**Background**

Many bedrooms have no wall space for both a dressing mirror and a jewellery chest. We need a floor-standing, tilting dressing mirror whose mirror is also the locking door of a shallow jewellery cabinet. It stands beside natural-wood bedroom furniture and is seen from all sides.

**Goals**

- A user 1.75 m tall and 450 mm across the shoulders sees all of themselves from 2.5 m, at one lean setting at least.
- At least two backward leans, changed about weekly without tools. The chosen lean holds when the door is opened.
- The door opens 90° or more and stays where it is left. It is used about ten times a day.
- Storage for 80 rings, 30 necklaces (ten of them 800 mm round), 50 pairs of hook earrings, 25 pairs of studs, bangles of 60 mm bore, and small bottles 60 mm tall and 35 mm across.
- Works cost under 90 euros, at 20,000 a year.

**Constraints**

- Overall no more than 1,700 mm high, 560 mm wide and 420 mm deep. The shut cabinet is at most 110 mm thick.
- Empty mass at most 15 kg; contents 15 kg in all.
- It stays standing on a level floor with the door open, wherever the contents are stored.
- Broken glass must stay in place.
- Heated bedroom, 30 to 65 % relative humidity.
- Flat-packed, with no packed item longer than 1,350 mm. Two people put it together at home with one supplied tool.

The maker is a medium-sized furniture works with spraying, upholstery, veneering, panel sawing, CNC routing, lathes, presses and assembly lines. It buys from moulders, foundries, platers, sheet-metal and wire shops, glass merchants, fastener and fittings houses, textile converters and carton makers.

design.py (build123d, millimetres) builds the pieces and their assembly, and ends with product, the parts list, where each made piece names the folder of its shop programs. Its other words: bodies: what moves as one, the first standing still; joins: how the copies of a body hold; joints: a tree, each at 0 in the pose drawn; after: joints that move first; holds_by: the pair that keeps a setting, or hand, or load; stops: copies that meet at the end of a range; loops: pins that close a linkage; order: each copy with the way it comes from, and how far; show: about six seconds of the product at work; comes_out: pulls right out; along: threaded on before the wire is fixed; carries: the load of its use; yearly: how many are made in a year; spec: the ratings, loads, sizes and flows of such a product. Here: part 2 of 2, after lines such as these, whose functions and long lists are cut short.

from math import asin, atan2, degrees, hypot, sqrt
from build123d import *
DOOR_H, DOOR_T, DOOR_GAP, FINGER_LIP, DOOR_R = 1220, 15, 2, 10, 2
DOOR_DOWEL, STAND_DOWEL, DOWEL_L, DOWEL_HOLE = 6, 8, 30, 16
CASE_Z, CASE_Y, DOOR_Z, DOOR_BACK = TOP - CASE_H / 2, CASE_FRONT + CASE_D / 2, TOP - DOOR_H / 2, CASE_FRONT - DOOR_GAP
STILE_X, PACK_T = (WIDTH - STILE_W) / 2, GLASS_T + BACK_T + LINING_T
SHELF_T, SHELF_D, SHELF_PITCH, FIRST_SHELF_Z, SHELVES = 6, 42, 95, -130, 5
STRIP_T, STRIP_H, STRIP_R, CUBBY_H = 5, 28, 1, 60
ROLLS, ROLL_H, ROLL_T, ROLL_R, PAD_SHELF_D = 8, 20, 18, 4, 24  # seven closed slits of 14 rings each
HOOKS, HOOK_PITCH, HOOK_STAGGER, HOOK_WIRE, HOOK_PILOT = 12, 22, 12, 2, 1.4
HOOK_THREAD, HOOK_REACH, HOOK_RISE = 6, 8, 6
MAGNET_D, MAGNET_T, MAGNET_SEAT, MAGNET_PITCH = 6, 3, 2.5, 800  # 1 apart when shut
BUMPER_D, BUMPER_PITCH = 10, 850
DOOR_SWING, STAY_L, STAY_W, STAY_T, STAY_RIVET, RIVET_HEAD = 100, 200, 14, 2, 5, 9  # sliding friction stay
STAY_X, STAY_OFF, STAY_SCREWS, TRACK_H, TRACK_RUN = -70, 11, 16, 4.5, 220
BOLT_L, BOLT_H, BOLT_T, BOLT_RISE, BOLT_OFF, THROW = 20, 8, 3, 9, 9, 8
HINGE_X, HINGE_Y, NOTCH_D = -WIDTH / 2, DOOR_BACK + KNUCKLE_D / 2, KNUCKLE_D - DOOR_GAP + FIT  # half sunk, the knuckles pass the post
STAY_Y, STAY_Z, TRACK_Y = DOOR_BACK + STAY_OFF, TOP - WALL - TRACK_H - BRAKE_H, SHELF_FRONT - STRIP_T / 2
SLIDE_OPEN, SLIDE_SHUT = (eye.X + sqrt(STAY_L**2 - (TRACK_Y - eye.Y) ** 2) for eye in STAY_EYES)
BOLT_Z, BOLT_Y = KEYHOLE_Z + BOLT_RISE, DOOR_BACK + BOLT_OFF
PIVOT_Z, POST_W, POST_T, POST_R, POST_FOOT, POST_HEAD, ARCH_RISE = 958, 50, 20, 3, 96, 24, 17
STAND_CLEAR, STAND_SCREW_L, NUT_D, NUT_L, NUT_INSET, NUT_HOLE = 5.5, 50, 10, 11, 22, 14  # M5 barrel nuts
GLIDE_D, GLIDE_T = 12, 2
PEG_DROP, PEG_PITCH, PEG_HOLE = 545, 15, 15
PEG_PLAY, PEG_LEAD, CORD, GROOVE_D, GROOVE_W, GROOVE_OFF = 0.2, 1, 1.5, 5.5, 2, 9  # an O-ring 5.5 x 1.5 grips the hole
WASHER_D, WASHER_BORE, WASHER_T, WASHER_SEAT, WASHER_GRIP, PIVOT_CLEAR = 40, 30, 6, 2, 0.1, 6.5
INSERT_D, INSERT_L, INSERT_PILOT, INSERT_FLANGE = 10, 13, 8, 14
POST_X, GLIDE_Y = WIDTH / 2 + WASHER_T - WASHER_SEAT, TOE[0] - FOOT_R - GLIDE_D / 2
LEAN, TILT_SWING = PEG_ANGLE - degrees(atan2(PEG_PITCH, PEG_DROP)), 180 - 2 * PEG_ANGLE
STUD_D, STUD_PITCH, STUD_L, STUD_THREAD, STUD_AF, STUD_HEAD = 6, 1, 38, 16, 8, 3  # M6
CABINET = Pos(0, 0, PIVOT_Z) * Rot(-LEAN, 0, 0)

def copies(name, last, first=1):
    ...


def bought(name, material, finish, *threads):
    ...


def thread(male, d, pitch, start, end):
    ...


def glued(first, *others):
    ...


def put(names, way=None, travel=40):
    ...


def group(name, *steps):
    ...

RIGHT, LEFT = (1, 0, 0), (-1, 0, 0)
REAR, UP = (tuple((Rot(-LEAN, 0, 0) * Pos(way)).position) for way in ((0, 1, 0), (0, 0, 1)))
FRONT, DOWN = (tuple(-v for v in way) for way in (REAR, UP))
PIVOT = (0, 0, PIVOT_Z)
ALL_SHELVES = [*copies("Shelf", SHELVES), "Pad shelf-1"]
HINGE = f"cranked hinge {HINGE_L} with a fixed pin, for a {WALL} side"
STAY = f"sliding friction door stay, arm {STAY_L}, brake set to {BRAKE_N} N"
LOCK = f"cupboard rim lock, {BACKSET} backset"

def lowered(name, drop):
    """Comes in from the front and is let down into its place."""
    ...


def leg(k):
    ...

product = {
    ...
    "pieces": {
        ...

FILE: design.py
        "Stand screw": {"bought": f"ISO10642 M5x{STAND_SCREW_L}", "finish": "blackened steel"},
        "Barrel nut": bought(f"barrel nut M5, {NUT_D} x {NUT_L}", "steel", "zinc steel", thread(False, 5, 0.8, (-NUT_D / 2, 0, 0), (NUT_D / 2, 0, 0))),

        "Insert": bought(f"flanged screw-in insert M6 x {INSERT_L}", "steel", "zinc steel",
                         thread(False, STUD_D, STUD_PITCH, (0, 0, 1), (0, 0, -INSERT_L)), thread(True, INSERT_D, -2.5, (0, 0, 0), (0, 0, -INSERT_L))),
        "Spacer washer": bought(f"TPU friction washer {WASHER_BORE} x {WASHER_D} x {WASHER_T}, 95 Shore A", "TPU", "clear"),
        "Foot dowel": bought(f"fluted dowel {STAND_DOWEL} x {DOWEL_L}", "beech", "beech"),
        "Door dowel": bought(f"fluted dowel {DOOR_DOWEL} x {DOWEL_L}", "beech", "beech"),
        "Peg ring": {"bought": f"ORING {GROOVE_D}x{CORD}"},
        "Glide": {"bought": f"FOOT {GLIDE_D}x{GLIDE_T}"},
        "Bumper": {"bought": f"FOOT {BUMPER_D}x{DOOR_GAP}"},
        **{name: bought(STAY, "steel", "nickel") for name in ("Stay track", "Stay arm", "Stay bracket")},
        "Magnet": {"bought": f"MAGNET {MAGNET_D}x{MAGNET_T}"},
        "Case screw": {"bought": "WOOD 3x12"},
        "Door screw": {"bought": "WOOD 3x12"},
        "Rail screw": {"bought": "WOOD 3x20"},
        "Rack screw": {"bought": "WOOD 3x40"},
        "Hook": bought(f"square screw hook, wire {HOOK_WIRE}", "steel", "chrome", thread(True, HOOK_WIRE, -0.9, (0, 0, 0), (0, 0, -HOOK_THREAD))),
        **{name: bought(HINGE, "steel", "nickel") for name in ("Case leaf", "Door leaf")},
        "Lock": bought(LOCK, "steel", "blackened steel"),
        "Lock bolt": bought(LOCK, "steel", "nickel"),
        "Keeper": bought("strike plate for the rim lock", "steel", "nickel"),
        "Key": bought("pipe key for the rim lock", "zinc", "chrome"),
    },
    "bodies": {
        "stand": ["Post-1", "Post-2", "Stretcher-1", *copies("Spacer washer", 2)],
        "case": ["Right side-1", "Left side-1", "Back-1", "Case lining-1", "Cubby front-1", "Cubby divider-1", "Case hook rail-1",
                 "Keeper-1", "Key-1", "Stay track-1", *copies("End board", 2), *ALL_SHELVES, *copies("Shelf strip", 5), *copies("Hook", 12),
                 *copies("Case screw", 12), *copies("Magnet", 2), *copies("Case leaf", 3), *copies("Insert", 2), *copies("Ring pad", ROLLS)],
        "door": ["Lock stile-1", "Hinge stile-1", "Top rail-1", "Bottom rail-1", "Mirror-1", "Backer-1", "Door lining-1", "Bracelet rail-1",
                 "Bracelet block-1", "Bracelet bar-1", "Lock-1", "Escutcheon-1", "Stay bracket-1", *copies("Door dowel", 8), *copies("Upright", 2),
                 *copies("Earring bar", 6), *copies("Door hook rail", 2), *copies("Hook", 36, 13), *copies("Rack screw", 6),
                 *copies("Rail screw", 6), *copies("Door screw", 16), *copies("Magnet", 4, 3), *copies("Bumper", 2), *copies("Door leaf", 3),
                 "Glazing tape-1", *copies("Setting block", 2), *copies("Glazing clip", 4), *copies("Pouch", 2)],
        "stay": ["Stay arm-1"],
        "bolt": ["Lock bolt-1"],
        "right ring": ["Ring-1", "Stud-1"],
        "left ring": ["Ring-2", "Stud-2"],
        "right peg": ["Tilt peg-1", "Peg ring-1"],
        "left peg": ["Tilt peg-2", "Peg ring-2"],
    },

    "joins": [
        *[j for n in range(1, 5) for j in glued(f"Foot-{n}", f"Post-{(n + 1) // 2}", f"Glide-{n}", *copies("Foot dowel", 2 * n, 2 * n - 1))],
        *glued("Post-1", *copies("Foot dowel", 4)), *glued("Post-2", *copies("Foot dowel", 8, 5)),
        *[[f"Ring-{k}", f"Stud-{k}", "overmould"] for k in (1, 2)],
        *[[f"Spacer washer-{k}", f"Post-{k}", "press"] for k in (1, 2)],
        *[j for side in ("Right side-1", "Left side-1")
          for j in glued(side, "Case hook rail-1", "Cubby front-1", *copies("End board", 2), *ALL_SHELVES, *copies("Shelf strip", 5))],
        *[[f"Shelf strip-{k}", f"Shelf-{k}", "glue"] for k in range(1, SHELVES + 1)],
        *glued("Case lining-1", "Back-1", *copies("Ring pad", ROLLS)), *glued("Back-1", "Right side-1", "Left side-1", *copies("End board", 2)),
        *glued("Cubby divider-1", "End board-1", "Shelf-5", "Cubby front-1"), *glued("Cubby front-1", "End board-1"),
        *glued("Right side-1", *copies("Magnet", 2)),
        ["Key-1", "End board-1", "rests"],  # as shipped, in a cubby; in use the key is in the lock or kept apart
        *glued("Lock stile-1", "Top rail-1", "Bottom rail-1", "Escutcheon-1", *copies("Door dowel", 4), *copies("Magnet", 4, 3), *copies("Bumper", 2)),
        *glued("Hinge stile-1", "Top rail-1", "Bottom rail-1", *copies("Door dowel", 8, 5)),
        *glued("Top rail-1", *copies("Door dowel", 2), *copies("Door dowel", 6, 5)),
        *glued("Bottom rail-1", *copies("Door dowel", 4, 3), *copies("Door dowel", 8, 7), *copies("Setting block", 2)),
        *glued("Glazing tape-1", "Mirror-1", "Lock stile-1", "Hinge stile-1", "Top rail-1", "Bottom rail-1"),
        *glued("Backer-1", "Door lining-1"), *[["Door lining-1", name, "sew"] for name in copies("Pouch", 2)],
        *glued("Bracelet block-1", "Bracelet rail-1", "Bracelet bar-1"),
        *glued("Upright-1", *copies("Earring bar", 6)), *glued("Upright-2", *copies("Earring bar", 6)),
    ],
    "joints": [
        # The range is from peg to peg. With the pegs out the cabinet also swings forward between the posts, and the rings hold it upright
        {"name": "tilt", "type": "hinge", "on": "stand", "moves": "case", "at": PIVOT, "axis": LEFT, "range": [0, TILT_SWING],
         "after": {"right ring": 180, "left ring": 180}, "holds_by": ["Spacer washer-1", "Right side-1"]},
        {"name": "door", "type": "hinge", "on": "case", "moves": "door", "at": tuple((CABINET * Pos(HINGE_X, HINGE_Y, DOOR_Z)).position),
         "axis": DOWN, "range": [0, DOOR_SWING], "holds_by": ["Stay arm-1", "Stay track-1"]},  # and the magnets hold it shut
        {"name": "stay", "type": "hinge", "on": "door", "moves": "stay", "at": tuple((CABINET * Pos(STAY_X, STAY_Y, STAY_Z)).position), "axis": UP},
        {"name": "bolt", "type": "slide", "on": "door", "moves": "bolt", "at": tuple((CABINET * Pos(STILE_X, BOLT_Y, BOLT_Z)).position),
         "axis": RIGHT, "range": [0, THROW], "holds_by": ["Lock bolt-1", "Lock-1"]},  # the key throws it, and the lock's own spring keeps it there
        *[{"name": name, "type": "screw", "on": "case", "moves": name, "at": PIVOT, "axis": way, "pitch": STUD_PITCH, "range": [0, INSERT_L * 360], "comes_out": True}
          for name, way in (("right ring", RIGHT), ("left ring", LEFT))],
        *[{"name": name, "type": "slide", "on": "stand", "moves": name, "at": (h * POST_X, PEG_PITCH, PIVOT_Z - PEG_DROP), "axis": (-h, 0, 0),
           "range": [0, PEG_HOLE], "comes_out": True, "after": {"right ring": 180, "left ring": 180, "tilt": 5}, "holds_by": [f"Peg ring-{k}", f"Post-{k}"]}
          for name, h, k in (("right peg", 1, 1), ("left peg", -1, 2))],  # in the rearmost of their three holes
    ],
    "stops": [
        *[{"joint": "tilt", "at": at, "between": ["Right side-1", "Tilt peg-1"]} for at in (0, TILT_SWING)],
        {"joint": "door", "at": 0, "between": ["Bumper-1", "Right side-1"]},
        {"joint": "door", "at": DOOR_SWING, "between": ["Stay arm-1", "Stay track-1"]},
        *[{"joint": "bolt", "at": at, "between": ["Lock bolt-1", "Lock-1"]} for at in (0, THROW)],
    ],
    "loops": [{"between": ["case", "stay"], "type": "slot", "at": tuple((CABINET * Pos(SLIDE_SHUT, TRACK_Y, STAY_Z)).position), "axis": UP, "along": RIGHT}],
    "order": [
        group("back", put("Back-1"), put("Case lining-1", FRONT)),
        group("case", put("Left side-1"), put(copies("End board", 2), RIGHT), put([*ALL_SHELVES, "Case hook rail-1"], RIGHT), put("Right side-1", RIGHT),
              put("@back", REAR),  # it squares the case while the glue is wet
              put("Cubby divider-1", FRONT, 80), put(["Cubby front-1", *copies("Shelf strip", 5)], FRONT, 80),
              *[put(copies("Ring pad", ROLLS)[k::2], FRONT, 80) for k in (0, 1)]),
        group("frame", put(["Top rail-1", "Bottom rail-1"]), put(copies("Door dowel", 4), RIGHT), put(copies("Door dowel", 8, 5), LEFT),
              put("Lock stile-1", RIGHT), put("Hinge stile-1", LEFT)),
        group("lining", put("Door lining-1"), put(copies("Pouch", 2), REAR)),
        group("backer", put("Backer-1"), put("@lining", REAR)),
        group("earring rack", put(copies("Upright", 2)), put(copies("Earring bar", 6), REAR)),
        group("bracelet rack", put("Bracelet rail-1"), put("Bracelet block-1", REAR), put("Bracelet bar-1", REAR), put(copies("Rack screw", 2), FRONT, 60)),
        group("door", put("@frame"), put("Glazing tape-1", REAR), put(copies("Setting block", 2), REAR), put("Mirror-1", REAR), put("@backer", REAR),
              put(copies("Glazing clip", 4), REAR), put(copies("Door screw", 16, 13), REAR), put("@earring rack", REAR), put(copies("Rack screw", 6, 3), REAR, 60),
              put("@bracelet rack", REAR), put(copies("Door hook rail", 2), REAR), put(copies("Rail screw", 6), REAR), put(copies("Hook", 36, 13), REAR),
              put(["Lock-1", "Lock bolt-1"], REAR), put(copies("Door screw", 4), REAR),
              put([*copies("Magnet", 4, 3), *copies("Bumper", 2)], REAR), put("Escutcheon-1", FRONT)),
        group("cabinet", put("@case"), put(["Insert-1", "Keeper-1"], LEFT), put(copies("Case screw", 2), LEFT), put("Insert-2", RIGHT),
              put([*copies("Magnet", 2), *copies("Hook", 12)], FRONT, 80),
              *[put([f"Case leaf-{k}", f"Door leaf-{k}"], FRONT, 80) for k in (1, 2, 3)], put(copies("Case screw", 8, 3), RIGHT),
              put(["Stay track-1", "Stay arm-1", "Stay bracket-1"], FRONT, 80), put(copies("Case screw", 12, 9), DOWN),
              lowered("Key-1", CUBBY_H + 5), put("@door", FRONT, 100),
              put(copies("Door screw", 12, 5), REAR, 20)),  # hinges and stay are screwed to the door while it is held open
        leg(1), leg(2),
        *[group(f"ring screw {k}", put(f"Stud-{k}"), put(f"Ring-{k}", way)) for k, way in ((1, RIGHT), (2, LEFT))],  # the ring is cast over its stud
        *[group(f"peg {k}", put(f"Tilt peg-{k}"), put(f"Peg ring-{k}", way)) for k, way in ((1, RIGHT), (2, LEFT))],
        put("Stretcher-1"), put(copies("Barrel nut", 4), (0, 1, 0)), put("@leg 1", RIGHT), put(copies("Stand screw", 2), RIGHT, 60),
        put("@leg 2", LEFT), put(copies("Stand screw", 4, 3), LEFT, 60), put("@peg 1", LEFT), put("@peg 2", RIGHT),
        put("@cabinet", (0, -1, 0), 300), put("@ring screw 1", RIGHT, 60), put("@ring screw 2", LEFT, 60),
    ],
    "show": [
        {"move": {"bolt": THROW, "right ring": 180, "left ring": 180}, "seconds": 0.6},
        {"move": {"tilt": 12}, "seconds": 1},
        {"move": {"tilt": 0}, "seconds": 0.8},
        {"move": {"bolt": 0, "right ring": 0, "left ring": 0}, "seconds": 0.6},
        {"move": {"door": DOOR_SWING - 2}, "seconds": 2},
        {"move": {"door": 0}, "seconds": 1.5},
    ],
    "carries": [{"on": [*ALL_SHELVES, "End board-1", "Case hook rail-1", *copies("Door hook rail", 2), "Bracelet bar-1"], "newtons": 150}],
    "spec": {"size": [None, 381, 1524], "grams": 13000},
}
